**Regolith mining robot for a university contest team**

**Who and why**
- The team has one 15-minute run to collect as much lunar soil simulant as it can.
- It needs a remotely driven robot that digs the simulant, carries it back and unloads it into a collector bin.
- One robot a year.

**Contest rules**
- At the start it fits inside 1,500 x 750 x 750 mm. During the run it may extend, up to 1,500 mm high.
- Mass at most 80 kg.
- Wireless control, no tether.
- An energy logger in the battery supply.
- One red stop button on the outside cuts all drive power.

**Work**
- Payload 30 kg a trip.
- Cut at least 40 mm below the ground it stands on.
- Fill the payload in 60 s and unload it in 30 s.
- Drive at 0.4 m/s or more.
- Climb and stand on a 10-degree slope with the full payload.
- Run the full 15 minutes on one charge.

**What it meets**
- The bin's rim is 500 mm above the ground. The robot may touch the bin's wall.
- Sensor posts on the bin track a white marker with a red light. On the robot, the marker's top must stand at least 800 mm high while it drives.

**Environment**
- Fine, abrasive dust, loose ground and buried stones.
- The team services it between runs with hand tools.

## Design

**What 30 kg and a 500 mm rim ask for**

At 1.5 kg per litre, 30 kg is 20 litres. It has to come out of loose ground, ride up a slope and end above a 500 mm rim, in a machine that starts under 750 mm. I take 77 kg for the robot, so 107 kg loaded, or 1,050 N. On 10 degrees the slope takes 182 N. Rolling resistance at an assumed 0.15 takes 157 N, so the drive must push 339 N.

For digging I first consider a front loader. With 30 kg held 0.4 m ahead of the front axle, it tips the robot with 294 N x 0.4 m = 118 N m. The robot's own weight, over half of a 514 mm wheelbase, rights it with 194 N m. That uses 60 per cent of the stability before any slope or bump. A chain of small scoops takes thin cuts and drops them into a hopper further back, so I choose a bucket ladder.

A tipping hopper would have to lift all 30 kg above the rim at once. A belt as the hopper's floor, rising 26 degrees, lifts and unloads with one rotating axis.

**Ladder and scoops**

Two 50.8 mm square tubes, 3.2 wall, lie at 58 degrees and carry a head and a foot shaft 603 mm apart. Two 08B chains of 120 links run on 20-tooth head and 30-tooth foot sprockets. At 60 rpm the chain moves 0.25 m/s and goes round in 6 s.

Each of the six scoops holds about 1.9 litres: a section of 7,735 mm² over 246 mm inside width. Eleven full scoops make the payload. At one third full, filling takes about 32 s. The scoops sit at uneven pitches of 12 to 26 links.

The 26 N m gearmotor pulls the chains with 26 / 0.0406 = 640 N. At the foot the lip runs at a radius of 148 mm, so it cuts with 26 x 1.5 / 0.148 = 263 N. The cut pushes the robot backward. At a grip of 0.4 the empty robot holds about 300 N, so rated digging is just held, as long as the lifts don't take weight off the wheels. At the motor's 52 N m peak it slides, and a current limit has to act first.

The lugs spread as they go round a sprocket. Only each scoop's rear sleeves therefore turn directly on their lugs; the front ones hang on 16 mm links. Acetal guides carry both runs of chain so that the scoops can't sag into the hopper.

The ladder pivots 44 mm ahead of the rear axle. Two 900 N screw actuators act on a lever of at least 353 mm, which gives 635 N m. The ladder's weight, about 26 kg at 0.5 m, needs some 130 N m. The rest can press the foot down or free it. The ladder swings 13 degrees up and 3 down.

**Four drums inside 750 mm**

Tracks would spread the weight better, but grit packs between a track and its drums. I use four 250 mm drums with 18 angle cleats each, and chain front to rear so that each side steers as one. Four motors would avoid the chains, but a 72 mm gearbox inside the front rail would reach to 92 mm from the centre, and the scoops sweep out to 143 mm. The motors therefore hang on the rear axles.

Each gives 35 N m at 37 rpm. Two make 70 / 0.125 = 560 N at the drums, against 339 N needed. The worms may hold the robot on a slope without a brake, but with 136 W out of a 250 W motor they are about 54 per cent efficient, and only below 50 does a worm surely lock.

The worst axle case is one front wheel taking a motor's full 70 N m peak. The chain then pulls 70 / 0.0305 = 2.3 kN beside the bearings. With the wheel's push and weight, the outer front bearing sees 5.0 kN against a static rating of 7.8 kN. Bending in the 20 mm C45 axle there is 126 N m / 785 mm³ = 161 MPa, against a yield of 305 MPa if normalised.

The wheels measure 738 mm over their outer discs and 750 over the hub caps. That works only because each sprocket's hub reaches 5 mm into its wheel hub.

**Getting the load over the rim**

The belt is 270 mm wide and slides on a folded bed between rollers 900 mm apart. Moving 30 kg up it takes 129 N for the slope and about 106 N for friction at 0.4. That is 7 N m at a roller of 30 mm radius, before the seals' drag, and the gearmotor gives 26 N m.

The walls are low at the bin end, so a full-depth load would spill there. A fixed gate 540 mm up the belt leaves a 30 mm slot. The layer under it is 242 mm wide and moves at 0.19 m/s, so 20 litres pass in about 15 s. Rubber lips close the sides, and a V plough clears the return run before it reaches the tail roller.

At the bin wall the ribs pass 50 mm over the rim on a hard floor, and 37 mm with the 12.7 mm cleats sunk. If the drums sink deeper, skids under the belt rails land on the rim before the ribs do.

**Marker**

The white marker's top must be above 800 mm, but the start box ends at 750. A screw actuator with a 200 mm stroke lifts it from 703 to 903 mm. The light ring rises to 718 mm, above the ladder's gearmotor behind it, which ends at 706 mm.

**Making one**

At one robot a year no tool pays for itself. Frames are 6061 tube, sawn, milled and welded. Hopper, scoops, drums and control box are 5052 sheet, laser cut and then folded or rolled. That asks for bends with a radius of one sheet thickness, relieved corners and open flanges. Shafts are turned from C45, bearing blocks milled from 6061, scoop ends routed from plywood, and the marker and cable clamps printed. Edges that hands meet are tumbled or brushed.

I buy the gearmotors, actuators, chains, belt, sealed bearings, battery, motor controllers and stop station. The ladder's sprockets I make, 22 mm long, because a stock hub would reach into the scoops' path. Felt rings or contact seals keep dust from every ball bearing.

**Power and leads**

The battery is 24 V, 20 Ah. Four motors at 13 A and 8.7 A for the rest use 15 Ah in 15 minutes. Current passes an 80 A breaker and the energy logger, and the motors' share then a contactor. The stop button cuts off the coils of the contactor and of the actuators' relay. Leads cross the ladder inside its lower tie. Split grommets and clamps let them through with their plugs on. The marker's lead hangs in a loop that pays out as the mast rises.

**Assembly and service**

The welded frames come first, then axles, wheel motors and wheel chains. The hopper is built as a module and lowered in. The ladder follows with its shafts, chains and scoops on it, then the control box, mast, wheels and battery. Shafts slide into open rail ends with their blocks on. Draw screws at the rail ends tension all the chains and the belt.

**Check against the brief**

- Start size: met in length, at most 1,380 mm. Height is 718 mm, but only with the chains parked so that no scoop stands over the head shaft; one there reaches about 790 mm. Width is exactly 750 mm with no margin for tolerances, so the hub caps or noses must get thinner, and it must be gauged.
- Height during the run: met, about 1,050 mm with ladder and mast up.
- Mass: to be tested. My budget is 70 kg; the pieces as drawn add up to about 77 kg.
- Cut depth: met on loose ground, 45 mm below the drums with the cleats sunk. On ground too hard for the cleats it is only 32 mm, a miss until the lifts let the ladder swing lower.
- Payload: to be tested. Its 20 litres lie 132 mm deep on average over the 540 x 281 mm below the gate, whose top is 187 mm above the belt, but the belt has to step the heap up against the gate as it fills.
- Filling in 60 s: to be tested; it depends on how full the scoops come up.
- Unloading in 30 s: about 17 s worked out, with the 360 mm from gate to belt end; to be tested with real simulant. I expect to lose about 2 per cent over the low walls.
- Rim: met, with 37 mm under the ribs and 31 mm under the skids at normal sinkage.
- Speed: 0.48 m/s on the drums, so met up to 17 per cent slip; slip on loose ground is to be tested.
- Slope: motor force is enough. Standing still isn't shown: the slope turns each gearbox back with 11 N m, which its maker must confirm it holds, or brakes are needed. Grip is to be tested, and so is tipping, which I estimate at 25 degrees nose-up with the load against the gate.
- Run time: met, 15 of 20 Ah.
- Marker: met, 890 mm with the cleats sunk, and still 854 mm with the ladder fully down.
- Wireless control, logger and stop button: met; the box's computer has wireless LAN.
- Dust, stones and service: the ball bearings are sealed, but wear of the open bucket chains and stones caught by the scoops are to be tested. Hand tools undo the screws; the rivets of the hopper and the cleats must be drilled out.

Two weak spots remain. Digging at the motor's peak pushes the robot back, so the ladder's current limit must be set below 30 N m. Two motors at their peak, two at their rating, all the actuators and the electronics together draw 87 A, which the thermal breaker must carry briefly; check its trip curve before release, or lower the controllers' limits.

design.py (build123d, millimetres) builds the pieces and their assembly, and ends with product, the parts list, where each made piece names the folder of its shop programs. Its other words: bodies: what moves as one, the first standing still; joins: how the copies of a body hold; joints: a tree, each at 0 in the pose drawn; loops: pins that close a linkage; couples: gears, screws, belts and cables; rolls: how it runs on the floor; cables: drawn only; order: each copy with the way it comes from, and how far; show: about six seconds of the product at work; along: threaded on before the wire is fixed; digs: goes into the ground; carries: the load of its use; yearly: how many are made in a year; spec: the ratings, loads, sizes and flows of such a product; drives: what moves each axis; tools: tool points with their payload. Part 1 of 5:

FILE: design.py
"""Bucket-ladder regolith mining robot: x to the right, y rearward from the front axle, z up."""

import math
from contextlib import contextmanager

from build123d import *


SIDES = {"left": -1, "right": 1}

# Stock
TUBE, SLIM, DEEP_TUBE, WALL = 50.8, 25.4, 76.2, 3.2
SHEET, STOUT_SHEET, PLATE = 1.5, 2, 3
PITCH = {3: 0.5, 4: 0.7, 5: 0.8, 6: 1, 8: 1.25, 12: 1.75}
CLEAR = {3: 3.4, 4: 4.5, 5: 5.5, 6: 6.6, 8: 9}
LEAD_IN, VENT, SINK_D = 0.5, 3, 13.5
RIVET_NUT_HOLE, RIVET_NUT_HEAD, SMALL_NUT_HOLE, SMALL_NUT_HEAD = 9, 1.5, 7, 1
WASHERS = {5: (10, 1), 6: (18, 1.6), 8: (24, 2)}
PLUG_HEAD, PLUG_DEPTH, ACCESS_D = 3, 10, 12
SMALL_RIVET_HOLE, BIG_RIVET_HOLE = 3.3, 4.1
CLINCH_HOLE, STANDOFF_HOLE, STANDOFF_H = 5.4, 4.2, 8

# Roller chain ISO 606 08B, its upright lugs M1, and its sprockets
LINK, ROLLER_D, LINK_H, PIN_D = 12.7, 8.51, 11.8, 4.45
CHAIN_INSIDE, CHAIN_INNER_W, CHAIN_OUTER_W, CHAIN_W, CHAIN_PLATE = 7.75, 11.3, 14.5, 17, 1.5
LUG_H, LUG_W, LUG_HOLE = 13, 11, 5.1
TOOTH_W, TOOTH_BEVEL = 7.2, (1.5, 6)
KEYWAY_DEPTH = {5: 2.3, 6: 2.8}  # in a hub, DIN 6885
TAKE_UP, BELT_TAKE_UP, SLACKEN, CAP_T = 13, 5, 3, 5  # a chain shaft's travel takes up 26 of chain, more than a pair of links
BELT_SLACKEN = 10  # the tail roller gives way until the shortest belt that ISO 15147 allows can be laced slack


def pitch_radius(teeth):
    return LINK / 2 / math.sin(math.pi / teeth)


def tip_radius(teeth):
    return pitch_radius(teeth) + 0.3 * ROLLER_D


def centres(links, first, second):
    """The distance between two sprockets that a chain of so many links spans."""
    span = (links - (first + second) / 2) * LINK / 2
    for _ in range(5):
        lean = math.asin((pitch_radius(second) - pitch_radius(first)) / span)
        span = (links - (first + second) / 2 - (second - first) * lean / math.pi) * LINK / 2 / math.cos(lean)
    return span


def polar(length, angle):
    return Vector(length, 0).rotate(Axis.Z, angle)


# Wheels
DRUM_D, DRUM_W, FLANGE_D, WHEEL_IN = 250, 100, 272, 263
CLEATS, CLEAT, CLEAT_FOOT, CLEAT_T, CLEAT_L, CLEAT_RIVETS = 18, 12.7, 16, 2.4, 96, 64
CLEAT_SEAT = math.sqrt(DRUM_D ** 2 - CLEAT_FOOT ** 2) / 2  # a cleat's foot is hollowed to lie on the drum from edge to edge
WHEEL_W = DRUM_W + 2 * PLATE
AXLE_Z = math.hypot(CLEAT_SEAT + CLEAT, CLEAT_FOOT / 2)  # on a hard floor; in soil the cleats sink, and the drums stand on ground 12.7 higher
HUB_D, HUB_FLANGE_D, HUB_FLANGE_T, HUB_PCD = 36, 76, 8, 64
HUB_NOSE, HUB_SEAT, HUB_RELIEF_D, HUB_CAP_T, HUB_SINK_D = 3, 46, 26, 3, 18
WHEEL_TEETH, WHEEL_LINKS, WHEEL_SPROCKET_D, WHEEL_SPROCKET_L = 15, 96, 45, 28  # the hub of a stock 08B-1 sprocket
HUB_PILOT_D, HUB_RECESS_D, HUB_RECESS = 52, WHEEL_SPROCKET_D + 1, 5  # the sprocket reaches into the wheel's hub, which keeps the width at 750
WHEELBASE = centres(WHEEL_LINKS, WHEEL_TEETH, WHEEL_TEETH)
WHEEL_CHAIN_X = WHEEL_IN + HUB_RECESS - WHEEL_SPROCKET_L + TOOTH_W / 2

# Chassis
CHASSIS_IN = 174.8
CHASSIS_OUT = CHASSIS_IN + TUBE
CHASSIS_FRONT, CHASSIS_REAR = -60, 781
CHASSIS_TOP, CHASSIS_BOTTOM = AXLE_Z + DEEP_TUBE / 2, AXLE_Z - DEEP_TUBE / 2
BEAM_Y, BEARER_YS = 230, (655, 755)
FRONT_POST_Y, REAR_POST_Y, POST_OVER = 280, 575, 20
PIVOT_Y, PIVOT_Z, PIVOT_OVER = 470, 412, 28
BOSS_D, BOSS_FLANGE_D, BOSS_FLANGE_T = 30, 36, 3
PIVOT_D, PIVOT_L, PIVOT_SEAT, BUSH_D, BUSH_FLANGE_T, SHIM_T = 16, 40, 6, 18, 1, 1  # the ladder's fork clears each upright by 2; shims under the screws' heads leave it 0.6

# Axles in sealed bearings: the rear ones in two 6004-2RS in a cartridge, the front ones in a 6304-2RS and a 6904-2RS in a block that slides within the rail
AXLE_D, COLLAR_D, SLIP, GRIP = 20, 25, 0.04, 0.02
WHEEL_BEARING_D, WHEEL_BEARING_W = 42, 12
OUTER_BEARING_D, OUTER_BEARING_W, INNER_BEARING_D, INNER_BEARING_W = 52, 15, 37, 9  # 58 apart, they take 5.0 and 2.2 kN at the drive's peak, and bear 7.8 and 3.65
CARTRIDGE_D, CARTRIDGE_BORE, CARTRIDGE_FLANGE_D, CARTRIDGE_FLANGE_T, CARTRIDGE_PCD = 50, 36, 76, 4, 66
CARTRIDGE_IN, CARTRIDGE_OUT = CHASSIS_IN - 2, CHASSIS_OUT + SMALL_NUT_HEAD + CARTRIDGE_FLANGE_T
BLOCK_PLAY, AXLE_BLOCK_BACK, AXLE_BLOCK_BOLTS, AXLE_RECESS, AXLE_SLOT = 0.2, 40, (64, 58), 4, 26
AXLE_BOSS_D, AXLE_BOSS_L, AXLE_BOSS_SLOT = 44, 30, 45  # the inner bearing's boss passes the rail's inner wall, and ends 5 beside the scoops
INNER_SHOULDER_D, OUTER_SHOULDER_D, OUTER_SHOULDER_DEPTH = 34, 45, 34
AXLE_BLOCK_NOSE, AXLE_BLOCK_W = -CHASSIS_FRONT - TAKE_UP, TUBE - 2 * (WALL + BLOCK_PLAY)
AXLE_BLOCK_IN, AXLE_BLOCK_OUT = CHASSIS_IN + WALL - AXLE_BOSS_L + AXLE_RECESS, CHASSIS_IN + WALL + AXLE_BLOCK_W
AXLE_END = WHEEL_IN + 50
AXLE_KEY_X, AXLE_KEY_L = 274, 63
GUARD_X, GUARD_H, GUARD_LIP, GUARD_OVER, GUARD_HOLE, GUARD_DROP = 256.5, 90, 30.5, 58, 50, 4.9
GUARD_SCREW_YS = (160, WHEELBASE - 160)

# Hollow-shaft worm gearmotors and their torque arms
GEAR_D, GEAR_W, GEAR_PILOT, GEAR_PCD, WORM_OFFSET = 84, 60, 44, 60, 35
MOTOR_D, MOTOR_FROM, MOTOR_TO = 80, 44, 124
WHEEL_BORE, LADDER_BORE, GEAR_KEY_L = 18, 14, 32
TORQUE_T, TORQUE_D, TORQUE_REACH, TORQUE_END_D, ANCHOR_GAP = 6, 80, 90, 26, 11
ANCHOR_D, ANCHOR_HOLE = 14, 14.5
QUILL_L = GEAR_W + 2 * TORQUE_T
JOURNAL_L = QUILL_L + 0.2
WHEEL_GEAR_X = CHASSIS_IN - ANCHOR_GAP - QUILL_L / 2

# Ladder: u runs up along the rails from the head shaft, n stands out of their front
LADDER_ANGLE, HEAD_Y, HEAD_Z = 58, 90, 664
RAIL_IN = 177.8
RAIL_X, RAIL_OUT = RAIL_IN + TUBE / 2, RAIL_IN + TUBE
CHAIN_X, LADDER_LINKS, HEAD_TEETH, FOOT_TEETH = 164.5, 120, 20, 30
LADDER_L = centres(LADDER_LINKS, HEAD_TEETH, FOOT_TEETH)
HEAD_HUB_D, SPROCKET_L = 62, 22  # shorter than any stock hub, so the ladder's sprockets are made
FOOT_HUB_D, FOOT_HOLES, FOOT_HOLE_D, FOOT_HOLE_PCD = 40, 6, 24, 74
TIE_US, CONDUIT, CONDUIT_PITCH, CONDUIT_LEAD = (-125, -352), (44, 18), 7, 4.5  # the lower tie's windows pass the leads' plugs
LADDER_UP, LADDER_DOWN = 13, 3  # at full depth the lips cut 45 under the drums; the scoops' links stay 11, the pods 30 and the chains 37 over the ground that the drums stand on
LADDER_GEAR_X = RAIL_OUT + ANCHOR_GAP + QUILL_L / 2
POD_Y, POD_Z, POD_FACE_T, POD_SCREWS = -320, 123, 12, 48
POD_X, POD_FACE = RAIL_IN + DEEP_TUBE / 2, DEEP_TUBE - 2 * WALL - 0.4
SENSOR_SCREWS, SENSOR_UP, POD_LEAD_HOLE, POD_GROMMET = 44, 12, 12, 20
BLUE_TIE_US, LOOP_TIE_U, RED_TIE_U, WHITE_TIE_ZS, TIE_W, TIE_T = (-207, -384, -545), -476, 16, (330, 296), 4.8, 1.3
SMALL_TIE = (2.5, 1)
COIL_X, COIL_U, COIL_NS, COIL_SIZE = -292, -319, (7, 21), (35, 62)  # the battery leads' spare turns, tied to the left rail
HANK_X, HANK_U, HANK_NS, HANK_SIZE = -279, -608, (30, 42), (17, 66)  # the left range finder's spare turns
LEAD_STAY_U, LEAD_STAY_TILT, LEAD_STAY_W, LEAD_STAY_T = -410, 45, 8, 5  # holds the ladder motor's leads and plug off the wheel, from behind them
PLUG_FINGER, LOOP_FINGER, FINGER_L, FINGER_END_D, FINGER_TIE = 66, 98, 32, 11, 20
TAPE_W, TAPE_T, TAPE_LAP = 48, 0.2, 26  # foil tape over the rails' heads

# Acetal guides for the bucket chains: a strip under each loaded run, and a groove round the outer plates of each return run
GUIDE_MIDDLE, GUIDE_L, GUIDE_PLAY, GUIDE_RAMP = 288, 460, 0.6, (24, 3)
GUIDE_REACH, GUIDE_FOOT_W, GUIDE_FILLET = 44, 18, 6
WEAR_T, WEAR_H, WEAR_FEET = 20, 12, (-170, 30, 120)
RETURN_T, RETURN_W, RETURN_SWING, RETURN_FEET = 8, 26, 13, [k * (GUIDE_L - GUIDE_FOOT_W) / 2 for k in (-1, 0, 1)]
GUIDE_X, GUIDE_GAP = RAIL_IN - RIVET_NUT_HEAD, LINK_H + 2 * GUIDE_PLAY
RETURN_FLOOR = GUIDE_X - CHAIN_X - CHAIN_W / 2 - GUIDE_PLAY

# Shafts in sealed bearings 6002-2RS behind felt rings, in blocks within the rails
SHAFT_D, BEARING_D, BEARING_W, SHAFT_HOLE, SHAFT_PAST, SPACER_D = 15, 32, 9, 26, 2, 20
FELT_D, FELT_BORE, FELT_T = 36, 19, 3
BLOCK_BACK, BLOCK_NOSE, BLOCK_BOLT = 24, 42, (26, 15)
BLOCK_H = TUBE - 2 * (WALL + BLOCK_PLAY)
DRAW_SCREWS, STUD_OUT = {0: 20, BELT_TAKE_UP: 25, TAKE_UP: 30}, 9.5
DRAW_THREAD = 20.5  # in a belt block: deeper than the draw screw reaches, and its drill stops short of the bearing's seat
SPACER_SLOT, SHAFT_SLOT = SPACER_D + 1, SHAFT_D + 1
LADDER_BEARING_X = RAIL_IN + WALL + 2 * BLOCK_PLAY + FELT_T
CIRCLIP_T, GROOVE_D, GROOVE_W = 1, 14.3, 1.1  # DIN 471
CIRCLIP_X = CHAIN_X + TOOTH_W / 2 - SPROCKET_L
SPROCKET_KEY_L = 20
SPROCKET_KEY_X = CHAIN_X + TOOTH_W / 2 - SPROCKET_L / 2

# Scoops: Y toward the mouth, Z outward from the chain's lugs
SCOOP_W, SCOOP_R, SCOOP_FLAT, SCOOP_MOUTH, SCOOP_BACK = 286, 83, 28, 30, -14
END_T, CHEEK_T = 18, 2
SCOOP_LINKS = (9, 29, 53, 65, 83, 103)
SCOOP_SPAN = 4
SLEEVES, SWING_L, SWING_W, SWING_T = ((-54, 0), (3, 15)), 16, 11, 4  # the rear sleeve turns on its lug; the front one hangs on a link, as the lugs spread by 11.6 on a sprocket
SLEEVE_HOLE, SLEEVE_FLANGE_D, SLEEVE_FLANGE_T, SLEEVE_COLLAR_D, SLEEVE_SEAT, PENNY = 10, 24, 3, 11, 4, (18, 2)
SCOOP_PIN_D, SCOOP_PIN_L, LINK_PIN_L, LUG_PLAY = 5, 10, 6, 0.25
SCOOP_ARC_Y = SCOOP_MOUTH - SCOOP_FLAT
SCOOP_SCREW_X = SCOOP_W / 2 - CHEEK_T - END_T / 2
LIP_SCREW_Y, SHELL_SCREW_ANGLES, BACK_SCREW_YS = 20, (35, 81), (20, -24, -63)
PILOT_D, PILOT_DEPTH, SCOOP_SCREW_HOLE = 2.1, 14, 3.2
LUG_X = CHAIN_X - CHAIN_OUTER_W / 2
SLEEVE_L, SLEEVE_COLLAR_L = END_T + CHEEK_T - 1, LUG_X - LUG_PLAY - SCOOP_W / 2

# Hopper and belt: s runs up along the belt from the tail roller, h stands on it
TAIL_Y, TAIL_Z, BELT_ANGLE, BELT_L = 140, 210, 26, 900
BELT_W, BELT_T, RIBS, RIB_H, RIB_W, RIB_L = 270, 2.5, 67, 6, 4, 228
HOPPER_IN = 140.5
BELT_RAIL_IN = HOPPER_IN + STOUT_SHEET
BELT_RAIL_OUT = BELT_RAIL_IN + SLIM
BELT_BEARING_X = BELT_RAIL_IN + WALL + 2 * BLOCK_PLAY + FELT_T
BELT_GEAR_X = BELT_RAIL_OUT + ANCHOR_GAP + QUILL_L / 2
BELT_MOTOR_TWIST = -10  # its motor lies just over the torque arm's bolt
MOUNT_GAP = CHASSIS_IN - BELT_RAIL_OUT
DRUM_ROLLER_D, ROLLER_WALL, ROLLER_END_T, ROLLER_SPIGOT, ROLLER_BORE, FLAT_DEPTH, FLAT_L = 60, 3, 14, 8, 15.05, 1, 12
CROWN_L, ROLLER_EDGE_D = 90, 59  # both rollers taper from a straight middle third, and so keep the belt centred
BED_GAP, BED_H, BED_RIVET_H, BED_RIVET_SS = 36, 42, 4, range(70, 860, 130)
WALL_TOP = ((590, 678), (205, 535), (205, 440))
SKIRT_H, SKIRT_W, SKIRT_T, SKIRT_FROM, SKIRT_BOLT_SS = 50, 15, 3, 14, range(25, 865, 115)  # the bar that clamps a seal to its wall
SEAL_T, SEAL_R, SEAL_FROM, SEAL_TO, SEAL_TOP, SEAL_PRESS, SEAL_SET = 2, 4, -10, 865, 60, 0.5, 4  # a rubber lip that springs on the belt's margin; its slots let it down by 4
SEAL_EDGE = RIB_L / 2 + 7  # the belt's edge meets the wall after 5.5, before a rib can meet a lip
SEAL_H = DRUM_ROLLER_D / 2 + BELT_T - SEAL_PRESS
PLOUGH_SS, PLOUGH_L, PLOUGH_W, PLOUGH_T, PLOUGH_PRESS, PLOUGH_LIP = BED_RIVET_SS[:2], 150, 20, 10, 1, 35  # sweeps the return run before the tail roller
PLOUGH_S, PLOUGH_H = sum(PLOUGH_SS) / 2, PLOUGH_T - PLOUGH_PRESS - DRUM_ROLLER_D / 2
FRONT_FOOT, FRONT_TOP, FRONT_LIP, FRONT_RIVETS = SEAL_TOP, 125, 24, (15, 52)  # its edge lies 20 ahead of the scoops' fall at full depth, and 29 clear of their lips
FLAP_T, FLAP_R, FLAP_LAP, FLAP_LIES, FLAP_STRIP, FLAP_SCREWS, FLAP_SCREW_PITCH = 3, 12, 26, 65, 16, 5, 60  # it lies on two ribs at least
FLAP_W, FLAP_H = 2 * (HOPPER_IN - SEAL_T), DRUM_ROLLER_D / 2 + BELT_T + RIB_H
PAD_W, PAD_T = FLAP_W / 2 - SEAL_EDGE - 1, 6  # foam closes the gap between the flap and each lip
DOCK_Y, DOCK_Z = 925, 450  # the stops meet the bin's wall under a rim 500 high, which the belt's ribs clear by 37 with the cleats sunk
SKID_H, SKID_T = 44, 6  # where the drums sink deeper than that, skids land on the rim and keep the ribs 5 off it
STAY_AT, STAY_D = (590, 600), 12
GATE_S, GATE_SLOT, GATE_TOP, GATE_LIP, GATE_RIVETS = 540, 30, 220, 24, (15, 80, 145)  # meters the load to a layer that the walls' low ends carry to the bin
GATE_FOOT = DRUM_ROLLER_D / 2 + BELT_T + GATE_SLOT

# Linear actuators, with eyes for 6 mm pins
EYE, EYE_HOLE, ROD_D, BARREL_D, ACTUATOR_W, ACTUATOR_OFFSET = 20, 6.4, 20, 33, 40, 38
CASE_FROM, CASE_TO, CAN_D, CAN_TO, NOSE_L, ROD_FREE = 14, 40, 36, 102, 14, 17
CASE_SEAM, CAN_CAP, SEAM = 10, 5, 0.6
LIFT_IN, LIFT_STROKE, LIFT_OUT, LIFT_TOP_Y = 205, 100, 19, 35  # the end switches stop the ladder just past its range
CLEVIS_T, CLEVIS_W, CLEVIS_L, CLEVIS_H, CLEVIS_HOLE, CLEVIS_PIN_L = 4, 29.6, 24, 22, 6.1, 30
LIFT_X = CHASSIS_OUT - CLEVIS_W / 2
LIFT_LOW_Z, LIFT_TOP_Z = CHASSIS_TOP + CLEVIS_H, PIVOT_Z - TUBE / 2 - CLEVIS_H
LIFT_ANGLE = math.degrees(math.acos((LIFT_TOP_Z - LIFT_LOW_Z) / (LIFT_IN + LIFT_OUT)))
LIFT_LOW_Y = LIFT_TOP_Y + (LIFT_TOP_Z - LIFT_LOW_Z) * math.tan(math.radians(LIFT_ANGLE))

# Mast and beacon
MAST_X, MAST_Y, MAST_Z, MAST_IN, MAST_STROKE = RAIL_OUT + CLEVIS_H, -201, 188, 305, 200
SADDLE_Z, SADDLE_T, SADDLE_W, SADDLE_REACH, SADDLE_TAIL, SADDLE_SCREWS, SADDLE_GAP = 114, 16, 58, 92, 10, 46, 1
MAST_TIES = {"Mast top": (452, (-125,)), "Mast lead": (398, (-104, -90, -76)), "Mast foot": (246, (-50, 90))}  # height, and where each lead lies on the barrel
SOCKET_D, SOCKET_FROM, SOCKET_TO, SOCKET_FLATS, SOCKET_FLANGE_D, SOCKET_FLANGE_T = 46, -14, 25, 42, 62, 5
BEACON_D, BEACON_CORE_D, BEACON_WALL, LENS_H, LENS_FLOOR, TOWER_H = 66, 56, 2, 9, 2, 176
FIN_T, FIN_PITCH, FINS, TOP_FIN_PITCH, TOP_FINS = 3, 6.2, 22, 8, 5
BEACON_BOARD_D, BEACON_LEAD_AT, BEACON_LEAD_D, BEACON_PLUG_AT, BOARD_T = 48, 15, 6, 11, 1.6

# Control box: X forward, Y up and Z out to the left from the middle of its back
BOX_Y, BOX_Z, BOX_L, BOX_H, BOX_DEEP, BOX_T = 135, 484, 270, 256, 114, STOUT_SHEET
LID_DEEP, LID_PLAY, LID_SCREW_Y, LID_SCREW_Z = 26, 0.3, 95, 101
GASKET_T, GASKET_SQUEEZED, GASKET_W = 4, 2.7, 10
WINDOW, WINDOW_Z, WINDOW_YS = (30, 72), 72, (34, -64)
GROMMET, GROMMET_T, GROMMET_GAP, GROMMET_SCREWS, GROMMET_PITCH, INSERT_HOLE = (40, 96), 10, 0.6, 84, 12, 5
GROMMET_BORES = {"Signal": (2.4, 2.4, 4.5, 4.5, 4.5, 4.5), "Front": (5, 5, 7, 7, 5), "Rear": (5, 5, 7, 7, 7)}
RUBBER_T = 3
BOX_ARM_YS, BOX_BRACE_AT = (50, 220), 70
ANTENNA_AT, ANTENNA_D, ANTENNA_L, SMA_D, SMA_PITCH, SMA_HOLE, SMA_NUT = (0, 58), 10, 50, 6.35, 0.706, 6.5, (8, 2)  # RP-SMA, behind the stop station
CLIP_AT, CLIP_D, CLIP_T, CLIP_LEG, CLIP_REACH = (111, 23.5), 14, 2.3, 1.8, 14  # holds the battery's leads under the box
CONTROLLER_AT, CONTROLLER_SCREWS = [(x, -84) for x in (-54, -18, 18, 54)], 62
BOARD_AT, BOARD_SIZE, BOARD_SCREWS = (-60, 76), (124, 84), (114, 74)
BOARD_PLUGS = {"left lift": (-24, -34), "right lift": (0, -34), "mast": (24, -34), "supply": (45, -34),
               "computer": (-44, 35), "controllers": (-29, 35), "coil": (-16, 35), "stop": (-4, 36), "beacon": (8, 35), "left finder": (23, 35), "right finder": (41, 35)}
COMPUTER_AT, COMPUTER_SCREWS, COMPUTER_HOLE, COMPUTER_PORTS = (58, 88), (58, 49), 2.75, 53  # Raspberry Pi pattern, for M2.5; its sockets face down
FUSES_AT, LOGGER_AT, CONTACTOR_AT, UNIT_SCREWS, EAR_T = (-84, -8), (4, -8), (92, -8), 72, 3
STOP_X, STOP_SIZE, STOP_BASE, STOP_LID, STOP_WALL, STOP_HEAD_D, STOP_TRAVEL = -283, (84, 80), 44, 20, 3, 56, 5
STOP_SCREWS, STOP_LEAD, GLAND_HOLES = 50, 2.4, 4

# Battery
BATTERY, BATTERY_POSTS, TRAY_H, STRAP_W = (260, 125, 90), 190, 26, 25
BATTERY_Y, TRAY_Z = sum(BEARER_YS) / 2, CHASSIS_BOTTOM + SLIM
BREAKER_Y, BREAKER, BREAKER_SCREWS = 724, (52, 40, 30), 64

# Ties that hold the heavy leads
HEAVY_LEAD, ARM_TIE_YS, BEAM_TIE_XS, POST_TIE_Z = 7, (330, 130), (-90, 90), 350

UP, DOWN = (Align.CENTER, Align.CENTER, Align.MIN), (Align.CENTER, Align.CENTER, Align.MAX)
FOOTED = (Align.CENTER, Align.MIN)


# Frames

def across(x, y=0, z=0, way=1, turn=0):
    """A frame whose Z points across the robot (way 1: to the right), with X turned from rearward toward up."""
    return Location(Plane((x, y, z), (0, 1, 0), (way, 0, 0))) * Rot(0, 0, way * turn)


def outward(side, x, y=0, z=0, turn=0):
    return across(side * x, y, z, side, turn)


def inward(side, x, y=0, z=0, turn=0):
    return across(side * x, y, z, -side, turn)


FLIP = Rot(180, 0, 0)
LADDER = Location((0, HEAD_Y, HEAD_Z), (LADDER_ANGLE, 0, 0))
BELT = Location((0, TAIL_Y, TAIL_Z), (BELT_ANGLE, 0, 0))
BOX = Location(Plane((-RAIL_OUT - MOUNT_GAP, BOX_Y, BOX_Z), (0, -1, 0), (-1, 0, 0)))
BRACE = LADDER * Location((0, TIE_US[0], -TUBE / 2), (-90, 0, 0))
MAST = Location((MAST_X, MAST_Y, MAST_Z))
STOP = Location((STOP_X, BOX_Y - BOX_L / 2 + STOP_BASE + STOP_LID, BOX_Z + BOX_H / 2 + STOP_SIZE[1] / 2), (90, 0, 0))


def point(frame, x=0, y=0, z=0):
    return (frame * Pos(x, y, z)).position


def rail_y(z, n):
    """Where the ladder's plane n passes the height z."""
    slope = math.radians(LADDER_ANGLE)
    return HEAD_Y - (HEAD_Z - z) / math.tan(slope) - n / math.sin(slope)


def belt_z(y):
    return TAIL_Z + (y - TAIL_Y) * math.tan(math.radians(BELT_ANGLE))


def chain_pin(s, first, second):
    """Pin s of a chain, counted from the top of the first sprocket at the origin toward the second, at -X."""
    span = centres(LADDER_LINKS if first != second else WHEEL_LINKS, first, second)
    r1, r2 = pitch_radius(first), pitch_radius(second)
    lean = math.degrees(math.asin((r2 - r1) / span))
    run, wrap, far = span * math.cos(math.radians(lean)) / LINK, second * (0.5 + lean / 180), Vector(-span, 0)
    if s < run:
        return polar(r1, 90 - lean) + polar(s * LINK, 180 - lean)
    if s < run + wrap:
        return far + polar(r2, 90 - lean + (s - run) * 360 / second)
    if s < 2 * run + wrap:
        return far + polar(r2, 270 + lean) + polar((s - run - wrap) * LINK, lean)
    return polar(r1, 270 + lean + (s - 2 * run - wrap) * 360 / first)


def heading(v):
    return math.degrees(math.atan2(v.Y, v.X))


LADDER_PINS = [chain_pin(k, HEAD_TEETH, FOOT_TEETH) for k in range(LADDER_LINKS)]
LUGS = [(p + q) / 2 + polar(LUG_H, heading(p - q) + 90) for p, q in zip(LADDER_PINS, LADDER_PINS[1:])]
WHEEL_PINS = [chain_pin(k, WHEEL_TEETH, WHEEL_TEETH) for k in range(WHEEL_LINKS)]
RUN_MIDDLE = chain_pin(GUIDE_MIDDLE / LINK, HEAD_TEETH, FOOT_TEETH)
RUN_LEAN = heading(chain_pin(0, HEAD_TEETH, FOOT_TEETH) - RUN_MIDDLE)
LEAD_STAY = Location(point(LADDER, -RAIL_OUT, LEAD_STAY_U), (LEAD_STAY_TILT, 0, 0))
BRACE_L = (point(BRACE).Z - PIVOT_Z - TUBE / 2) / math.cos(math.radians(LADDER_ANGLE))
POD_L = rail_y(POD_Z, TUBE / 2 + PLATE) - POD_Y
DOCK_L = belt_z(DOCK_Y - SLIM / 2) - TUBE / 2 / math.cos(math.radians(BELT_ANGLE)) - DOCK_Z
BELT_MOUNT_YS = (FRONT_POST_Y, PIVOT_Y, REAR_POST_Y)
BOX_MOUNTS = [*(Vector(0, y, PIVOT_Z) for y in BOX_ARM_YS), point(BRACE, 0, BOX_BRACE_AT)]


# Sketches and features that many pieces share

def outline(*corners, plane=Plane.XZ):
    with BuildSketch(plane) as sketch:
        with BuildLine():
            Polyline(*corners, close=True)
        make_face()
    return sketch.sketch


def hollow_section(width, height, y):
    with BuildSketch(Plane.XZ.offset(-y)) as sketch:
        Rectangle(width, height)
        Rectangle(width - 2 * WALL, height - 2 * WALL, mode=Mode.SUBTRACT)
    return sketch.sketch


def channel(width, height, t, plane=Plane.XZ):
    """A U of sheet, bent at a radius of one thickness."""
    with BuildSketch(plane) as sketch:
        RectangleRounded(width, 2 * height, 2 * t, align=FOOTED)
        with Locations((0, t)):
            RectangleRounded(width - 2 * t, 2 * height, t, align=FOOTED, mode=Mode.SUBTRACT)
        Rectangle(width, height, align=FOOTED, mode=Mode.INTERSECT)
    return sketch.sketch


def mitre(y, angle):
    return Plane((0, y, 0), (1, 0, 0), (0, math.cos(math.radians(angle)), -math.sin(math.radians(angle))))


def cross_holes(d, *spots):
    """Through both side walls of a tube that lies along Y."""
    with Locations(*[across(0, y, z) for y, z in spots]):
        Cylinder(d / 2, 2 * DEEP_TUBE, mode=Mode.SUBTRACT)


def wall_holes(d, x, *spots):
    """Through the one side wall whose outside lies at x."""
    with Locations(*[across(x, y, z) for y, z in spots]):
        Cylinder(d / 2, 2 * WALL + 2, mode=Mode.SUBTRACT)


def anchor_holes(x, y):
    """A torque arm's spacer passes the wall at x and bears on the other, so that its bolt can't crush the tube."""
    wall_holes(ANCHOR_HOLE, x, (y, 0))
    wall_holes(CLEAR[8], -x, (y, 0))


def tapped(d, depth):
    """A blind thread down from the current place, drilled three pitches deeper."""
    Cylinder(d / 2, depth, align=DOWN, mode=Mode.SUBTRACT)
    Cylinder(round(d - PITCH[d], 1) / 2, depth + 3 * PITCH[d], align=DOWN, mode=Mode.SUBTRACT)


def keyway(width, floor, start, end):
    """The sketch of a round-ended keyway along Z, with its floor at X = floor."""
    with BuildSketch(Plane((floor, 0, (start + end) / 2), (0, 0, 1), (1, 0, 0))) as sketch:
        SlotOverall(abs(end - start), width)
    return sketch.sketch


def open_slot(width, at, end, plane=Plane.XY):
    """The sketch of a slot along X that is round at one place and runs out at the piece's end."""
    with BuildSketch(plane) as sketch:
        with Locations((end, 0)):
            SlotCenterToCenter(2 * abs(end - at), width)
    return sketch.sketch


def bolt_slots(travel, way, *spots, slacken=SLACKEN):
    """The sketch of the slots in which a take-up block's screws move along X, the way given."""
    with BuildSketch() as sketch:
        with Locations(*[(x + way * (travel - slacken) / 2, y) for x, y in spots]):
            SlotCenterToCenter(travel + slacken, CLEAR[5])
    return sketch.sketch


def wall_cut(x, sketch):
    """Cuts a sketch, whose X runs along the tube, through the one side wall whose outside lies at x."""
    extrude(Plane.YZ.offset(x) * sketch, WALL + 1, both=True, mode=Mode.SUBTRACT)


def shaft_ways(x, head, tail, travel, driven, slacken=SLACKEN):
    """Both shafts slide into a rail's ends with their blocks on. x is the rail's outer wall, which only a driven shaft passes."""
    wall_cut(-x, open_slot(SPACER_SLOT, head, head + BLOCK_NOSE))
    wall_cut(-x, open_slot(SPACER_SLOT, tail + slacken, tail - BLOCK_NOSE - travel))
    wall_holes(CLEAR[5], x, *[(head + BLOCK_BOLT[0], k * BLOCK_BOLT[1]) for k in (-1, 1)])
    wall_cut(x, bolt_slots(travel, -1, *[(tail - BLOCK_BOLT[0], k * BLOCK_BOLT[1]) for k in (-1, 1)], slacken=slacken))
    if driven:
        wall_cut(x, open_slot(SHAFT_SLOT, head, head + BLOCK_NOSE))
        anchor_holes(x, head - TORQUE_REACH)


def grid(at, dx, dy):
    return [Pos(at[0] + i * dx / 2, at[1] + j * dy / 2) for i in ((-1, 1) if dx else (0,)) for j in ((-1, 1) if dy else (0,))]


def row(count, pitch):
    return [((count - 1) / 2 - k) * pitch for k in range(count)]


def make_sleeve(outside, bore, length):
    with BuildPart() as sleeve:
        Cylinder(outside / 2, length, align=UP)
        Hole(bore / 2)
    return sleeve.part


def make_pan(length, width, depth, t=SHEET):
    """Sheet with four sides folded up, relieved where the bends meet."""
    bend = 2 * t
    with BuildPart() as pan:
        extrude(channel(length, depth, t), width / 2 - bend - 1, both=True)
        extrude(channel(width, depth, t, Plane.YZ), length / 2 - bend - 1, both=True)
        with Locations((0, 0, bend + 1)):
            with GridLocations(length - t, 0, 2, 1):
                Box(t, width - bend - 1, depth - bend - 1, align=UP)
            with GridLocations(0, width - t, 1, 2):
                Box(length - bend - 1, t, depth - bend - 1, align=UP)
    return pan.part


# Chassis

def make_chassis_rail(side):
    with BuildPart() as rail:
        extrude(hollow_section(TUBE, DEEP_TUBE, CHASSIS_FRONT), CHASSIS_REAR - CHASSIS_FRONT, dir=(0, 1, 0))
        cross_holes(CARTRIDGE_D, (WHEELBASE, 0))
        anchor_holes(-side * TUBE / 2, WHEELBASE + TORQUE_REACH)
        circle = [polar(CARTRIDGE_PCD / 2, 45 + 90 * k) for k in range(4)]
        wall_holes(SMALL_NUT_HOLE, side * TUBE / 2, *[(WHEELBASE + p.X, p.Y) for p in circle])
        wall_holes(RIVET_NUT_HOLE, side * TUBE / 2, *[(y, 0) for y in GUARD_SCREW_YS])
        wall_cut(side * TUBE / 2, open_slot(AXLE_SLOT, SLACKEN, CHASSIS_FRONT))
        wall_cut(-side * TUBE / 2, open_slot(AXLE_BOSS_SLOT, SLACKEN, CHASSIS_FRONT))
        wall_cut(-side * TUBE / 2, bolt_slots(TAKE_UP, -1, *[(at.position.X, at.position.Y) for at in grid((0, 0), *AXLE_BLOCK_BOLTS)]))
        if side < 0:  # the main breaker's rivet nuts
            with Locations((0, BREAKER_Y, DEEP_TUBE / 2)), GridLocations(0, BREAKER_SCREWS, 1, 2):
                Cylinder(RIVET_NUT_HOLE / 2, 2 * WALL + 2, mode=Mode.SUBTRACT)
    return rail.part


def make_left_chassis_rail():
    return make_chassis_rail(-1)


def make_right_chassis_rail():
    return make_chassis_rail(1)


def make_cross_tube(width, height, length):
    with BuildPart() as tube:
        extrude(hollow_section(width, height, -length / 2), length, dir=(0, 1, 0))
        with Locations((0, 0, -height / 2)):
            Cylinder(VENT / 2, 2 * WALL + 2, mode=Mode.SUBTRACT)  # vent for welding
    return tube.part


def make_cross_beam():
    return make_cross_tube(TUBE, TUBE, 2 * CHASSIS_IN)


def make_battery_bearer():
    return make_cross_tube(TUBE, SLIM, 2 * CHASSIS_IN)


def mount_holes(y):
    """The hopper's screw passes a post's outer wall and clamps only the inner one."""
    wall_holes(ACCESS_D, SLIM / 2, (belt_z(y) - CHASSIS_TOP, 0))
    wall_holes(CLEAR[6], -SLIM / 2, (belt_z(y) - CHASSIS_TOP, 0))


def make_post(y):
    with BuildPart() as post:
        extrude(hollow_section(SLIM, SLIM, 0), belt_z(y) - CHASSIS_TOP + POST_OVER, dir=(0, 1, 0))
        mount_holes(y)
    return post.part


def make_front_post():
    return make_post(FRONT_POST_Y)


def make_rear_post():
    return make_post(REAR_POST_Y)


def make_upright():
    with BuildPart() as upright:
        extrude(hollow_section(SLIM, TUBE, 0), PIVOT_Z + PIVOT_OVER - CHASSIS_TOP, dir=(0, 1, 0))
        cross_holes(BOSS_D, (PIVOT_Z - CHASSIS_TOP, 0))
        mount_holes(PIVOT_Y)
    return upright.part


def make_boss(*bore):
    """Welded round its flange; its other end, at the origin, is flush with the tube. bore runs from the flange to that end."""
    r, flange, top, c = BOSS_D / 2 - 0.1, BOSS_FLANGE_D / 2, SLIM + BOSS_FLANGE_T, LEAD_IN
    with BuildPart() as boss:
        revolve(outline((bore[-1][0] + c, 0), (r - c, 0), (r, c), (r, SLIM), (flange, SLIM), (flange, top - c), (flange - c, top), (bore[0][0] + c, top), (bore[0][0], top - c), *bore))
    return boss.part


def make_upright_boss():
    """The pivot screw's shoulder enters it, so that the thread takes no shear."""
    return make_boss((6, PIVOT_SEAT), (PIVOT_D / 2, PIVOT_SEAT), (PIVOT_D / 2, LEAD_IN))


def make_arm_boss():
    return make_boss((BUSH_D / 2, LEAD_IN))


def make_clevis():
    with BuildPart() as clevis:
        with BuildSketch(Plane.YZ):
            Rectangle(CLEVIS_L, CLEVIS_H, align=FOOTED)
            with Locations((0, CLEVIS_H)):
                Circle(CLEVIS_L / 2)
                Circle(CLEVIS_HOLE / 2, mode=Mode.SUBTRACT)
        extrude(amount=CLEVIS_W / 2, both=True)
        with Locations((0, 0, CLEVIS_T)):
            Box(CLEVIS_W - 2 * CLEVIS_T, CLEVIS_L, 2 * CLEVIS_H, align=UP, mode=Mode.SUBTRACT)
    return clevis.part


def make_battery_tray():
    return make_pan(BATTERY[0] + 4 * SHEET + 1, BATTERY[1] + 4 * SHEET + 1, TRAY_H)


# Running gear

def make_cartridge():
    length, c = CARTRIDGE_OUT - CARTRIDGE_IN, LEAD_IN
    seat, bore, body, flange = (WHEEL_BEARING_D - GRIP) / 2, CARTRIDGE_BORE / 2, CARTRIDGE_D / 2 - 0.1, CARTRIDGE_FLANGE_D / 2
    with BuildPart() as cartridge:
        revolve(outline((seat + c, 0), (body - c, 0), (body, c), (body, length - CARTRIDGE_FLANGE_T), (flange, length - CARTRIDGE_FLANGE_T),
                        (flange, length - c), (flange - c, length), (seat + c, length), (seat, length - c), (seat, length - WHEEL_BEARING_W),
                        (bore, length - WHEEL_BEARING_W), (bore, WHEEL_BEARING_W), (seat, WHEEL_BEARING_W), (seat, c)))
        with Locations((0, 0, length)), PolarLocations(CARTRIDGE_PCD / 2, 4, 45):
            Hole(CLEAR[5] / 2, CARTRIDGE_FLANGE_T)
    return cartridge.part


def make_axle_block():
    """Carries a front axle inside its rail; X points forward, and Z inward from the face that is clamped to the inner wall."""
    inner, outer = (INNER_BEARING_D - GRIP) / 2, (OUTER_BEARING_D - GRIP) / 2
    with BuildPart() as block:
        with BuildSketch():
            with Locations(((AXLE_BLOCK_NOSE - AXLE_BLOCK_BACK) / 2, 0)):
                RectangleRounded(AXLE_BLOCK_NOSE + AXLE_BLOCK_BACK, DEEP_TUBE - 2 * (WALL + BLOCK_PLAY), 3)
        extrude(amount=-AXLE_BLOCK_W)
        Cylinder(AXLE_BOSS_D / 2, AXLE_BOSS_L, align=UP)
        with Locations((0, 0, AXLE_BOSS_L)):
            CounterBoreHole(INNER_SHOULDER_D / 2, inner, AXLE_RECESS + INNER_BEARING_W)
        with Locations(Pos(0, 0, -AXLE_BLOCK_W) * FLIP):
            CounterBoreHole(OUTER_SHOULDER_D / 2, outer, OUTER_BEARING_W, OUTER_SHOULDER_DEPTH)
        for seat, end in ((inner, -1), (outer, 0)):
            chamfer(block.edges().filter_by(lambda e: e.geom_type == GeomType.CIRCLE and abs(e.radius - seat) < GRIP).sort_by(Axis.Z)[end], LEAD_IN)
        with GridLocations(*AXLE_BLOCK_BOLTS, 2, 2):
            tapped(5, 14)
        with Locations(Location((AXLE_BLOCK_NOSE, 0, -AXLE_BLOCK_W / 2), (0, 90, 0))):
            Cylinder(3, AXLE_BLOCK_NOSE, align=DOWN, mode=Mode.SUBTRACT)  # the draw screw's thread
    return block.part


def make_axle_felt():
    """Runs on the front axle's collar, and keeps the scoops' spill from the inner bearing."""
    return make_sleeve(INNER_BEARING_D, COLLAR_D - 1, FELT_T)


def make_axle(inner, outer, *inner_end):
    """Z is the distance from the robot's middle; the bearings sit between inner and outer."""
    r, slip, c = (AXLE_D + GRIP / 2) / 2, (AXLE_D - SLIP) / 2, LEAD_IN
    with BuildPart() as axle:
        revolve(outline(*inner_end, (COLLAR_D / 2, inner), (r, inner), (r, outer), (slip, outer + 1),
                        (slip, AXLE_END - c), (slip - c, AXLE_END), (0, AXLE_END)))
        extrude(keyway(6, r - 3.5, AXLE_KEY_X - AXLE_KEY_L / 2, AXLE_KEY_X + AXLE_KEY_L / 2), 6, mode=Mode.SUBTRACT)
        with Locations((0, 0, AXLE_END)):
            tapped(8, 21)
    return axle.part


def make_front_axle():
    start = AXLE_BLOCK_IN - AXLE_RECESS + 0.5
    return make_axle(AXLE_BLOCK_IN, AXLE_BLOCK_OUT, (0, start), (COLLAR_D / 2 - LEAD_IN, start), (COLLAR_D / 2, start + LEAD_IN))


def make_rear_axle():
    r, start, collar = (WHEEL_BORE - SLIP) / 2, WHEEL_GEAR_X + QUILL_L / 2 - JOURNAL_L, WHEEL_GEAR_X + QUILL_L / 2
    with BuildPart() as axle:
        add(make_axle(CARTRIDGE_IN, CARTRIDGE_OUT, (0, start), (r - LEAD_IN, start), (r, start + LEAD_IN), (r, collar), (COLLAR_D / 2, collar)))
        extrude(keyway(6, WHEEL_BORE / 2 - 3.5, collar - 4 - GEAR_KEY_L, collar - 4), 6, mode=Mode.SUBTRACT)
        with Locations(Pos(0, 0, start) * FLIP):
            tapped(8, 20)
    return axle.part


def make_bearing_spacer():
    return make_sleeve(COLLAR_D, AXLE_D + 0.2, CARTRIDGE_OUT - CARTRIDGE_IN - 2 * WHEEL_BEARING_W)


def make_sprocket_spacer():
    return make_sleeve(COLLAR_D, AXLE_D + 0.2, WHEEL_CHAIN_X - TOOTH_W / 2 - CARTRIDGE_OUT)


def make_front_bearing_spacer():
    return make_sleeve(COLLAR_D, AXLE_D + 0.2, AXLE_BLOCK_OUT - AXLE_BLOCK_IN - OUTER_BEARING_W - INNER_BEARING_W)


def make_front_sprocket_spacer():
    return make_sleeve(COLLAR_D, AXLE_D + 0.2, WHEEL_CHAIN_X - TOOTH_W / 2 - AXLE_BLOCK_OUT)


def make_wheel_hub():
    r, pilot, flange, c = HUB_D / 2 - 0.1, HUB_PILOT_D / 2 - 0.1, HUB_FLANGE_D / 2, LEAD_IN
    end, seat, keyway_top = WHEEL_W + HUB_NOSE, HUB_RECESS + HUB_SEAT, AXLE_D / 2 + KEYWAY_DEPTH[6]
    faces = (PLATE, PLATE + HUB_FLANGE_T, WHEEL_W - PLATE - HUB_FLANGE_T, WHEEL_W - PLATE)
    with BuildPart() as hub:
        revolve(outline((AXLE_D / 2 + c, HUB_RECESS), (HUB_RECESS_D / 2, HUB_RECESS), (HUB_RECESS_D / 2, 0), (pilot - c, 0), (pilot, c), (pilot, faces[0]),
                        (flange, faces[0]), (flange, faces[1]), (r, faces[1]), (r, faces[2]), (flange, faces[2]), (flange, faces[3]), (r, faces[3]), (r, end - c), (r - c, end),
                        (HUB_RELIEF_D / 2 + c, end), (HUB_RELIEF_D / 2, end - c), (HUB_RELIEF_D / 2, seat), (AXLE_D / 2, seat), (AXLE_D / 2, HUB_RECESS + c)))
        with Locations((keyway_top / 2, 0, HUB_RECESS)):
            Box(keyway_top, 6, HUB_SEAT, align=UP, mode=Mode.SUBTRACT)  # keyway DIN 6885
        with PolarLocations(HUB_PCD / 2, 4, 45):
            Hole(2.5)
    return hub.part


def make_hub_cap():
    r, spigot = HUB_D / 2, HUB_RELIEF_D / 2 - 0.1
    with BuildPart() as cap:
        revolve(outline((0, -4), (spigot - LEAD_IN, -4), (spigot, LEAD_IN - 4), (spigot, 0), (r, 0), (r, HUB_CAP_T), (0, HUB_CAP_T)))
        with Locations((0, 0, HUB_CAP_T)):
            CounterSinkHole(CLEAR[8] / 2, HUB_SINK_D / 2, counter_sink_angle=90)
    return cap.part


def make_disc(d, pilot):
    with BuildPart() as disc:
        Cylinder(d / 2, PLATE, align=UP)
        Hole(pilot / 2)
        with PolarLocations(HUB_PCD / 2, 4, 45):
            Hole(CLEAR[5] / 2)
    return disc.part


def make_inner_disc():
    return make_disc(DRUM_D, HUB_PILOT_D)


def make_outer_disc():
    return make_disc(FLANGE_D, HUB_D)


def make_drum():
    with BuildPart() as drum:
        Cylinder(DRUM_D / 2, DRUM_W)
        Hole(DRUM_D / 2 - SHEET)
        with GridLocations(0, 0, 1, 1), Locations((0, 0, -CLEAT_RIVETS / 2), (0, 0, CLEAT_RIVETS / 2)), PolarLocations(DRUM_D / 2, CLEATS, 180 / CLEATS):
            Cylinder(BIG_RIVET_HOLE / 2, 4 * SHEET, rotation=(0, 90, 0), mode=Mode.SUBTRACT)
    return drum.part


def make_cleat():
    """Angle that lies along X on the drum, with its standing leg at -Y."""
    half = CLEAT_FOOT / 2
    with BuildPart() as cleat:
        extrude(outline((-half, 0), (half, 0), (half, CLEAT_T), (CLEAT_T - half, CLEAT_T), (CLEAT_T - half, CLEAT), (-half, CLEAT), plane=Plane.YZ), CLEAT_L / 2, both=True)
        with Locations(across(0, 0, -CLEAT_SEAT)):
            Cylinder(DRUM_D / 2, DRUM_W, mode=Mode.SUBTRACT)
        with GridLocations(CLEAT_RIVETS, 0, 2, 1):
            Hole(BIG_RIVET_HOLE / 2)
    return cleat.part


def make_chain_guard():
    """Y points down. It closes against the rail but for a gap below, where soil falls out; both ends are slotted, so that it fits either side."""
    pan = make_pan(WHEELBASE + 2 * GUARD_OVER, GUARD_H, GUARD_LIP)
    with BuildPart() as guard:
        with Locations((WHEELBASE / 2, GUARD_DROP)):
            add(pan)
        with Locations(*[(y, 0) for y in GUARD_SCREW_YS]):
            Hole(CLEAR[6] / 2)
        with BuildSketch():
            with Locations((-TAKE_UP / 2, 0), (WHEELBASE + TAKE_UP / 2, 0)):
                SlotCenterToCenter(TAKE_UP, GUARD_HOLE)
        extrude(amount=SHEET, mode=Mode.SUBTRACT)
    return guard.part


def make_guard_spacer():
    return make_sleeve(14, 6.2, GUARD_X - SHEET - CHASSIS_OUT - RIVET_NUT_HEAD)


def make_torque_arm(twist, shoulder=SLIM):
    """shoulder: its half width at the gearbox on the motor's side."""
    with BuildPart() as arm:
        with BuildSketch():
            Circle(TORQUE_D / 2)
            with Locations((TORQUE_REACH, 0)):
                Circle(TORQUE_END_D / 2)
            Polygon((0, -shoulder), (TORQUE_REACH, -TORQUE_END_D / 2), (TORQUE_REACH, TORQUE_END_D / 2), (0, SLIM), align=None)
        extrude(amount=TORQUE_T)
        Hole(GEAR_PILOT / 2 + 0.25)
        with Locations((TORQUE_REACH, 0)):
            Hole(CLEAR[8] / 2)
        with Locations((0, 0, TORQUE_T)), PolarLocations(GEAR_PCD / 2, 4, 45 + twist):
            CounterSinkHole(CLEAR[6] / 2, SINK_D / 2, counter_sink_angle=90)
    return arm.part


def make_wheel_torque_arm():
    return make_torque_arm(0)


def make_head_torque_arm():
    return make_torque_arm(LADDER_ANGLE - 90)


def make_belt_torque_arm():
    return make_torque_arm(BELT_MOTOR_TWIST, 0)


def make_anchor_spacer():
    return make_sleeve(ANCHOR_D, 8.2, ANCHOR_GAP + TUBE - WALL)

def make_belt_anchor_spacer():
    return make_sleeve(ANCHOR_D, 8.2, ANCHOR_GAP + SLIM - WALL)


def make_mount_spacer():
    return make_sleeve(14, 6.2, MOUNT_GAP - RIVET_NUT_HEAD)


# Ladder

GUIDE_FEET = {1: WEAR_FEET, -1: RETURN_FEET}


def guide_fixings(side, run):
    """Where the feet of the loaded (1) or the return run's guide stand on a rail's inner wall, in the ladder's frame."""
    spots = [RUN_MIDDLE + polar(foot, RUN_LEAN) + polar(GUIDE_REACH, RUN_LEAN - 90) for foot in GUIDE_FEET[run]]
    return [inward(side, RAIL_IN, p.X, run * p.Y) for p in spots]


def make_ladder_rail(side):
    with BuildPart() as rail:
        extrude(hollow_section(TUBE, TUBE, BLOCK_NOSE), LADDER_L + 2 * BLOCK_NOSE + TAKE_UP, dir=(0, -1, 0))
        shaft_ways(side * TUBE / 2, 0, -LADDER_L, TAKE_UP, driven=side > 0)
        wall_holes(RIVET_NUT_HOLE, -side * TUBE / 2, *[(at.position.Y, at.position.Z) for run in GUIDE_FEET for at in guide_fixings(side, run)])
        with BuildSketch(Plane.YZ):  # the leads cross through the lower tie
            with Locations((TIE_US[1], 0)):
                SlotOverall(*CONDUIT)
        extrude(amount=TUBE, both=True, mode=Mode.SUBTRACT)
    return rail.part


def make_left_rail():
    return make_ladder_rail(-1)


def make_right_rail():
    return make_ladder_rail(1)


def make_ladder_tie():
    return make_cross_tube(SLIM, SLIM, 2 * RAIL_IN)


def make_conduit_tie():
    with BuildPart() as tie:
        extrude(hollow_section(TUBE, SLIM, -RAIL_IN), 2 * RAIL_IN, dir=(0, 1, 0))
    return tie.part


def make_notched(length, width, thickness, bores, pitch, gap=0):
    """One of two like halves that close round a row of leads along Y."""
    with BuildPart() as half:
        with BuildSketch():
            RectangleRounded(width, length, 3)
            with Locations((gap / 2, 0)):
                Rectangle(width, length, align=(Align.MAX, Align.CENTER), mode=Mode.SUBTRACT)
            for y, bore in zip(row(len(bores), pitch), bores):
                with Locations((0, y)):
                    Circle(bore / 2, mode=Mode.SUBTRACT)
        extrude(amount=thickness / 2, both=True)
    return half.part


def make_conduit_grommet():
    return make_notched(CONDUIT[0] + 10, CONDUIT[1] + 10, RUBBER_T, [CONDUIT_LEAD] * 6, CONDUIT_PITCH)


def make_arm(side):
    start = rail_y(PIVOT_Z, -TUBE / 2)
    with BuildPart() as arm:
        extrude(hollow_section(SLIM, TUBE, start - TUBE), PIVOT_Y + PIVOT_OVER - start + TUBE, dir=(0, 1, 0))
        split(bisect_by=mitre(start, 90 - LADDER_ANGLE))
        cross_holes(BOSS_D, (PIVOT_Y, 0))
        if side < 0:
            wall_holes(RIVET_NUT_HOLE, -SLIM / 2, *[(y, 0) for y in BOX_ARM_YS])
    return arm.part


def make_left_arm():
    return make_arm(-1)


def make_right_arm():
    return make_arm(1)


def make_brace(side):
    with BuildPart() as brace:
        extrude(hollow_section(SLIM, SLIM, 0), BRACE_L + TUBE, dir=(0, 1, 0))
        split(bisect_by=mitre(BRACE_L, LADDER_ANGLE), keep=Keep.BOTTOM)
        wall_holes(RIVET_NUT_HOLE if side < 0 else VENT, -SLIM / 2, (BOX_BRACE_AT, 0))  # on the right, a vent for welding
    return brace.part


def make_left_brace():
    return make_brace(-1)


def make_right_brace():
    return make_brace(1)


def make_block(tube):
    """Carries a bearing and its felt ring inside a tube of that width; X points to the tube's end, and Z inward."""
    width = tube - 2 * (WALL + BLOCK_PLAY)
    with BuildPart() as block:
        with BuildSketch():
            with Locations(((BLOCK_NOSE - BLOCK_BACK) / 2, 0)):
                RectangleRounded(BLOCK_NOSE + BLOCK_BACK, BLOCK_H, 3)
        extrude(amount=-width)
        CounterBoreHole(SHAFT_HOLE / 2, (BEARING_D - GRIP) / 2, FELT_T + BEARING_W)
        Hole(FELT_D / 2, FELT_T)
        chamfer(block.edges().filter_by(lambda e: e.geom_type == GeomType.CIRCLE and abs(e.radius - BEARING_D / 2) < GRIP).sort_by(Axis.Z)[-1], LEAD_IN)
        with Locations(Pos(BLOCK_BOLT[0], 0, -width) * FLIP), GridLocations(0, 2 * BLOCK_BOLT[1], 1, 2):
            tapped(5, 14)
        with Locations(Location((BLOCK_NOSE, 0, -width / 2), (0, 90, 0))):  # the draw screw's thread, through to the bore where the bearing is not in its way
            Cylinder(3, BLOCK_NOSE, align=DOWN, mode=Mode.SUBTRACT) if tube == TUBE else tapped(6, DRAW_THREAD)
    return block.part


def make_felt_ring():
    return make_sleeve(FELT_D, FELT_BORE, FELT_T)


def make_ladder_block():
    return make_block(TUBE)


def make_belt_block():
    return make_block(SLIM)


def make_cap(width, height=TUBE):
    with BuildPart() as cap:
        with BuildSketch():
            RectangleRounded(width, height, 2)
            Circle(CLEAR[6] / 2, mode=Mode.SUBTRACT)
        extrude(amount=CAP_T)
    return cap.part


def make_rail_cap():
    return make_cap(TUBE)


def make_belt_rail_cap():
    return make_cap(SLIM)


def make_chassis_cap():
    return make_cap(TUBE, DEEP_TUBE)


def make_shaft(bearing_x, gear_x=None):
    """Ground bar between two bearings, with a journal for a gearmotor if it is driven."""
    r, end, c = SHAFT_D / 2, bearing_x + BEARING_W + SHAFT_PAST, LEAD_IN
    with BuildPart() as shaft:
        if gear_x:
            journal, shoulder, tip = (LADDER_BORE - SLIP) / 2, gear_x - QUILL_L / 2, gear_x - QUILL_L / 2 + JOURNAL_L
            revolve(outline((0, -end), (r - c, -end), (r, c - end), (r, shoulder), (journal, shoulder), (journal, tip - c), (journal - c, tip), (0, tip)))
            extrude(keyway(5, LADDER_BORE / 2 - 3, shoulder + 4, shoulder + 4 + GEAR_KEY_L), 5, mode=Mode.SUBTRACT)
            with Locations((0, 0, tip)):
                tapped(6, 16)
        else:
            revolve(outline((0, -end), (r - c, -end), (r, c - end), (r, end - c), (r - c, end), (0, end)))
    return shaft.part


def make_chain_shaft(gear_x=None):
    with BuildPart() as shaft:
        add(make_shaft(LADDER_BEARING_X, gear_x))
        for side in (-1, 1):
            extrude(keyway(5, SHAFT_D / 2 - 3, side * (SPROCKET_KEY_X - SPROCKET_KEY_L / 2), side * (SPROCKET_KEY_X + SPROCKET_KEY_L / 2)), 5, mode=Mode.SUBTRACT)
        with BuildSketch(Plane.XZ):  # grooves for the circlips that the sprockets stop on
            with Locations((SHAFT_D / 2, 0)), GridLocations(0, 2 * CIRCLIP_X - GROOVE_W, 1, 2):
                Rectangle(SHAFT_D - GROOVE_D, GROOVE_W)
        revolve(mode=Mode.SUBTRACT)
    return shaft.part


def make_head_shaft():
    return make_chain_shaft(LADDER_GEAR_X)


def make_foot_shaft():
    return make_chain_shaft()


def make_shaft_spacer():
    return make_sleeve(SPACER_D, SHAFT_D + 0.2, LADDER_BEARING_X - CHAIN_X - TOOTH_W / 2)


def make_sprocket_blank(teeth, bore, hub, length):
    """The teeth's width is centred on the origin, and the hub points along Z."""
    tips, half, (side, rise) = tip_radius(teeth), TOOTH_W / 2, TOOTH_BEVEL
    with BuildPart() as blank:
        revolve(outline((bore / 2, -half), (tips - rise, -half), (tips, side - half), (tips, half - side), (tips - rise, half),
                        (hub / 2, half), (hub / 2, length - half), (bore / 2, length - half)))
    return blank.part


def tooth_gap(teeth):
    """ISO 606, on the X axis: the radii of seat and flank, and where the flank at +Y begins and runs out."""
    pitch, seat, flank, out = pitch_radius(teeth), 0.505 * ROLLER_D, 0.12 * ROLLER_D * (teeth + 2), tip_radius(teeth) + 0.3
    root, centre = (Vector(pitch, 0) + polar(r, 110 + 45 / teeth) for r in (seat, seat + flank))
    return seat, flank, root, polar(out, heading(centre) - math.degrees(math.acos((centre.length ** 2 + out ** 2 - flank ** 2) / (2 * centre.length * out))))


def make_sprocket(teeth, bore, key, hub, length, screws=1):
    """A tooth gap, the keyway and the first set screw point along X."""
    seat, flank, root, tip = tooth_gap(teeth)
    with BuildSketch() as gap:
        with BuildLine():
            RadiusArc(root, (root.X, -root.Y), -seat)
            RadiusArc((root.X, -root.Y), (tip.X, -tip.Y), flank)
            Polyline((tip.X, -tip.Y), (tip_radius(teeth) + 2, 0), tip)
            RadiusArc(tip, root, flank)
        make_face()
    with BuildPart() as sprocket:
        add(make_sprocket_blank(teeth, bore, hub, length))
        with BuildSketch():
            with PolarLocations(0, teeth):
                add(gap.sketch)
        extrude(amount=TOOTH_W / 2, both=True, mode=Mode.SUBTRACT)
        top = bore / 2 + KEYWAY_DEPTH[key]
        with Locations((top / 2, 0)):
            Box(top, key, 3 * length, mode=Mode.SUBTRACT)
        with Locations(*[Rot(0, 0, 90 * k) * Location((hub / 2, 0, length / 2), (0, 90, 0)) for k in range(screws)]):
            Cylinder(3, hub / 2, align=DOWN, mode=Mode.SUBTRACT)
    return sprocket.part


def make_head_sprocket():
    return make_sprocket(HEAD_TEETH, SHAFT_D, 5, HEAD_HUB_D, SPROCKET_L)


def make_foot_sprocket():
    with BuildPart() as sprocket:
        add(make_sprocket(FOOT_TEETH, SHAFT_D, 5, FOOT_HUB_D, SPROCKET_L))
        with PolarLocations(FOOT_HOLE_PCD / 2, FOOT_HOLES):
            Hole(FOOT_HOLE_D / 2)
    return sprocket.part


def guide_outline(feet, *bar):
    """The chain runs along X, and the feet reach toward the rail's middle at -Y. bar: the corners of the strip that they carry."""
    with BuildSketch() as sketch:
        Polygon(*bar, align=None)
        with Locations(*[(x, -GUIDE_REACH) for x in feet]):
            Rectangle(GUIDE_FOOT_W, GUIDE_REACH + min(y for _, y in bar), align=FOOTED)
            Circle(GUIDE_FOOT_W / 2)
            Circle(CLEAR[6] / 2, mode=Mode.SUBTRACT)
        roots = sketch.vertices().filter_by(lambda v: abs(v.Y - min(y for _, y in bar)) < GRIP and abs(v.X) < GUIDE_L / 2 - 1)
        fillet(roots, GUIDE_FILLET)
    return sketch.sketch


def make_wear_strip():
    end, top, (ramp, drop) = GUIDE_L / 2, -GUIDE_GAP / 2, GUIDE_RAMP
    with BuildPart() as strip:
        extrude(guide_outline(WEAR_FEET, (-end, top - WEAR_H), (end, top - WEAR_H), (end, top - drop), (end - ramp, top), (ramp - end, top), (-end, top - drop)), WEAR_T / 2, both=True)
    return strip.part


def return_groove():
    """The corners of the groove, which is flared at both ends."""
    end, half, (ramp, drop) = GUIDE_L / 2, GUIDE_GAP / 2, GUIDE_RAMP
    flank = [(-end, -half - drop), (ramp - end, -half), (end - ramp, -half), (end, -half - drop)]
    return flank + [(-x, -y) for x, y in flank]


def make_return_guide():
    end, half = GUIDE_L / 2, RETURN_W / 2
    with BuildPart() as guide:
        extrude(guide_outline(RETURN_FEET, (-end, -half), (end, -half), (end, half), (-end, half)), RETURN_T)
        extrude(outline(*return_groove(), plane=Plane.XY.offset(RETURN_FLOOR)), RETURN_T, mode=Mode.SUBTRACT)
    return guide.part


def make_lead_stay():
    """Welded to the left rail at the origin. The plug is tied to one finger and its leads to the other; the fingers' ends keep the ties on."""
    half = LEAD_STAY_W / 2
    with BuildPart() as stay:
        with BuildSketch() as plan:
            Rectangle(LOOP_FINGER + half, LEAD_STAY_W, align=(Align.MAX, Align.CENTER))
            with Locations((-PLUG_FINGER, -FINGER_L), (-LOOP_FINGER, -FINGER_L)):
                Rectangle(LEAD_STAY_W, FINGER_L, align=FOOTED)
                Circle(FINGER_END_D / 2)
            fillet(plan.vertices().filter_by(lambda v: v.X < -1 and v.Y > -LEAD_STAY_W), 3)
        extrude(amount=LEAD_STAY_T / 2, both=True)
    return stay.part
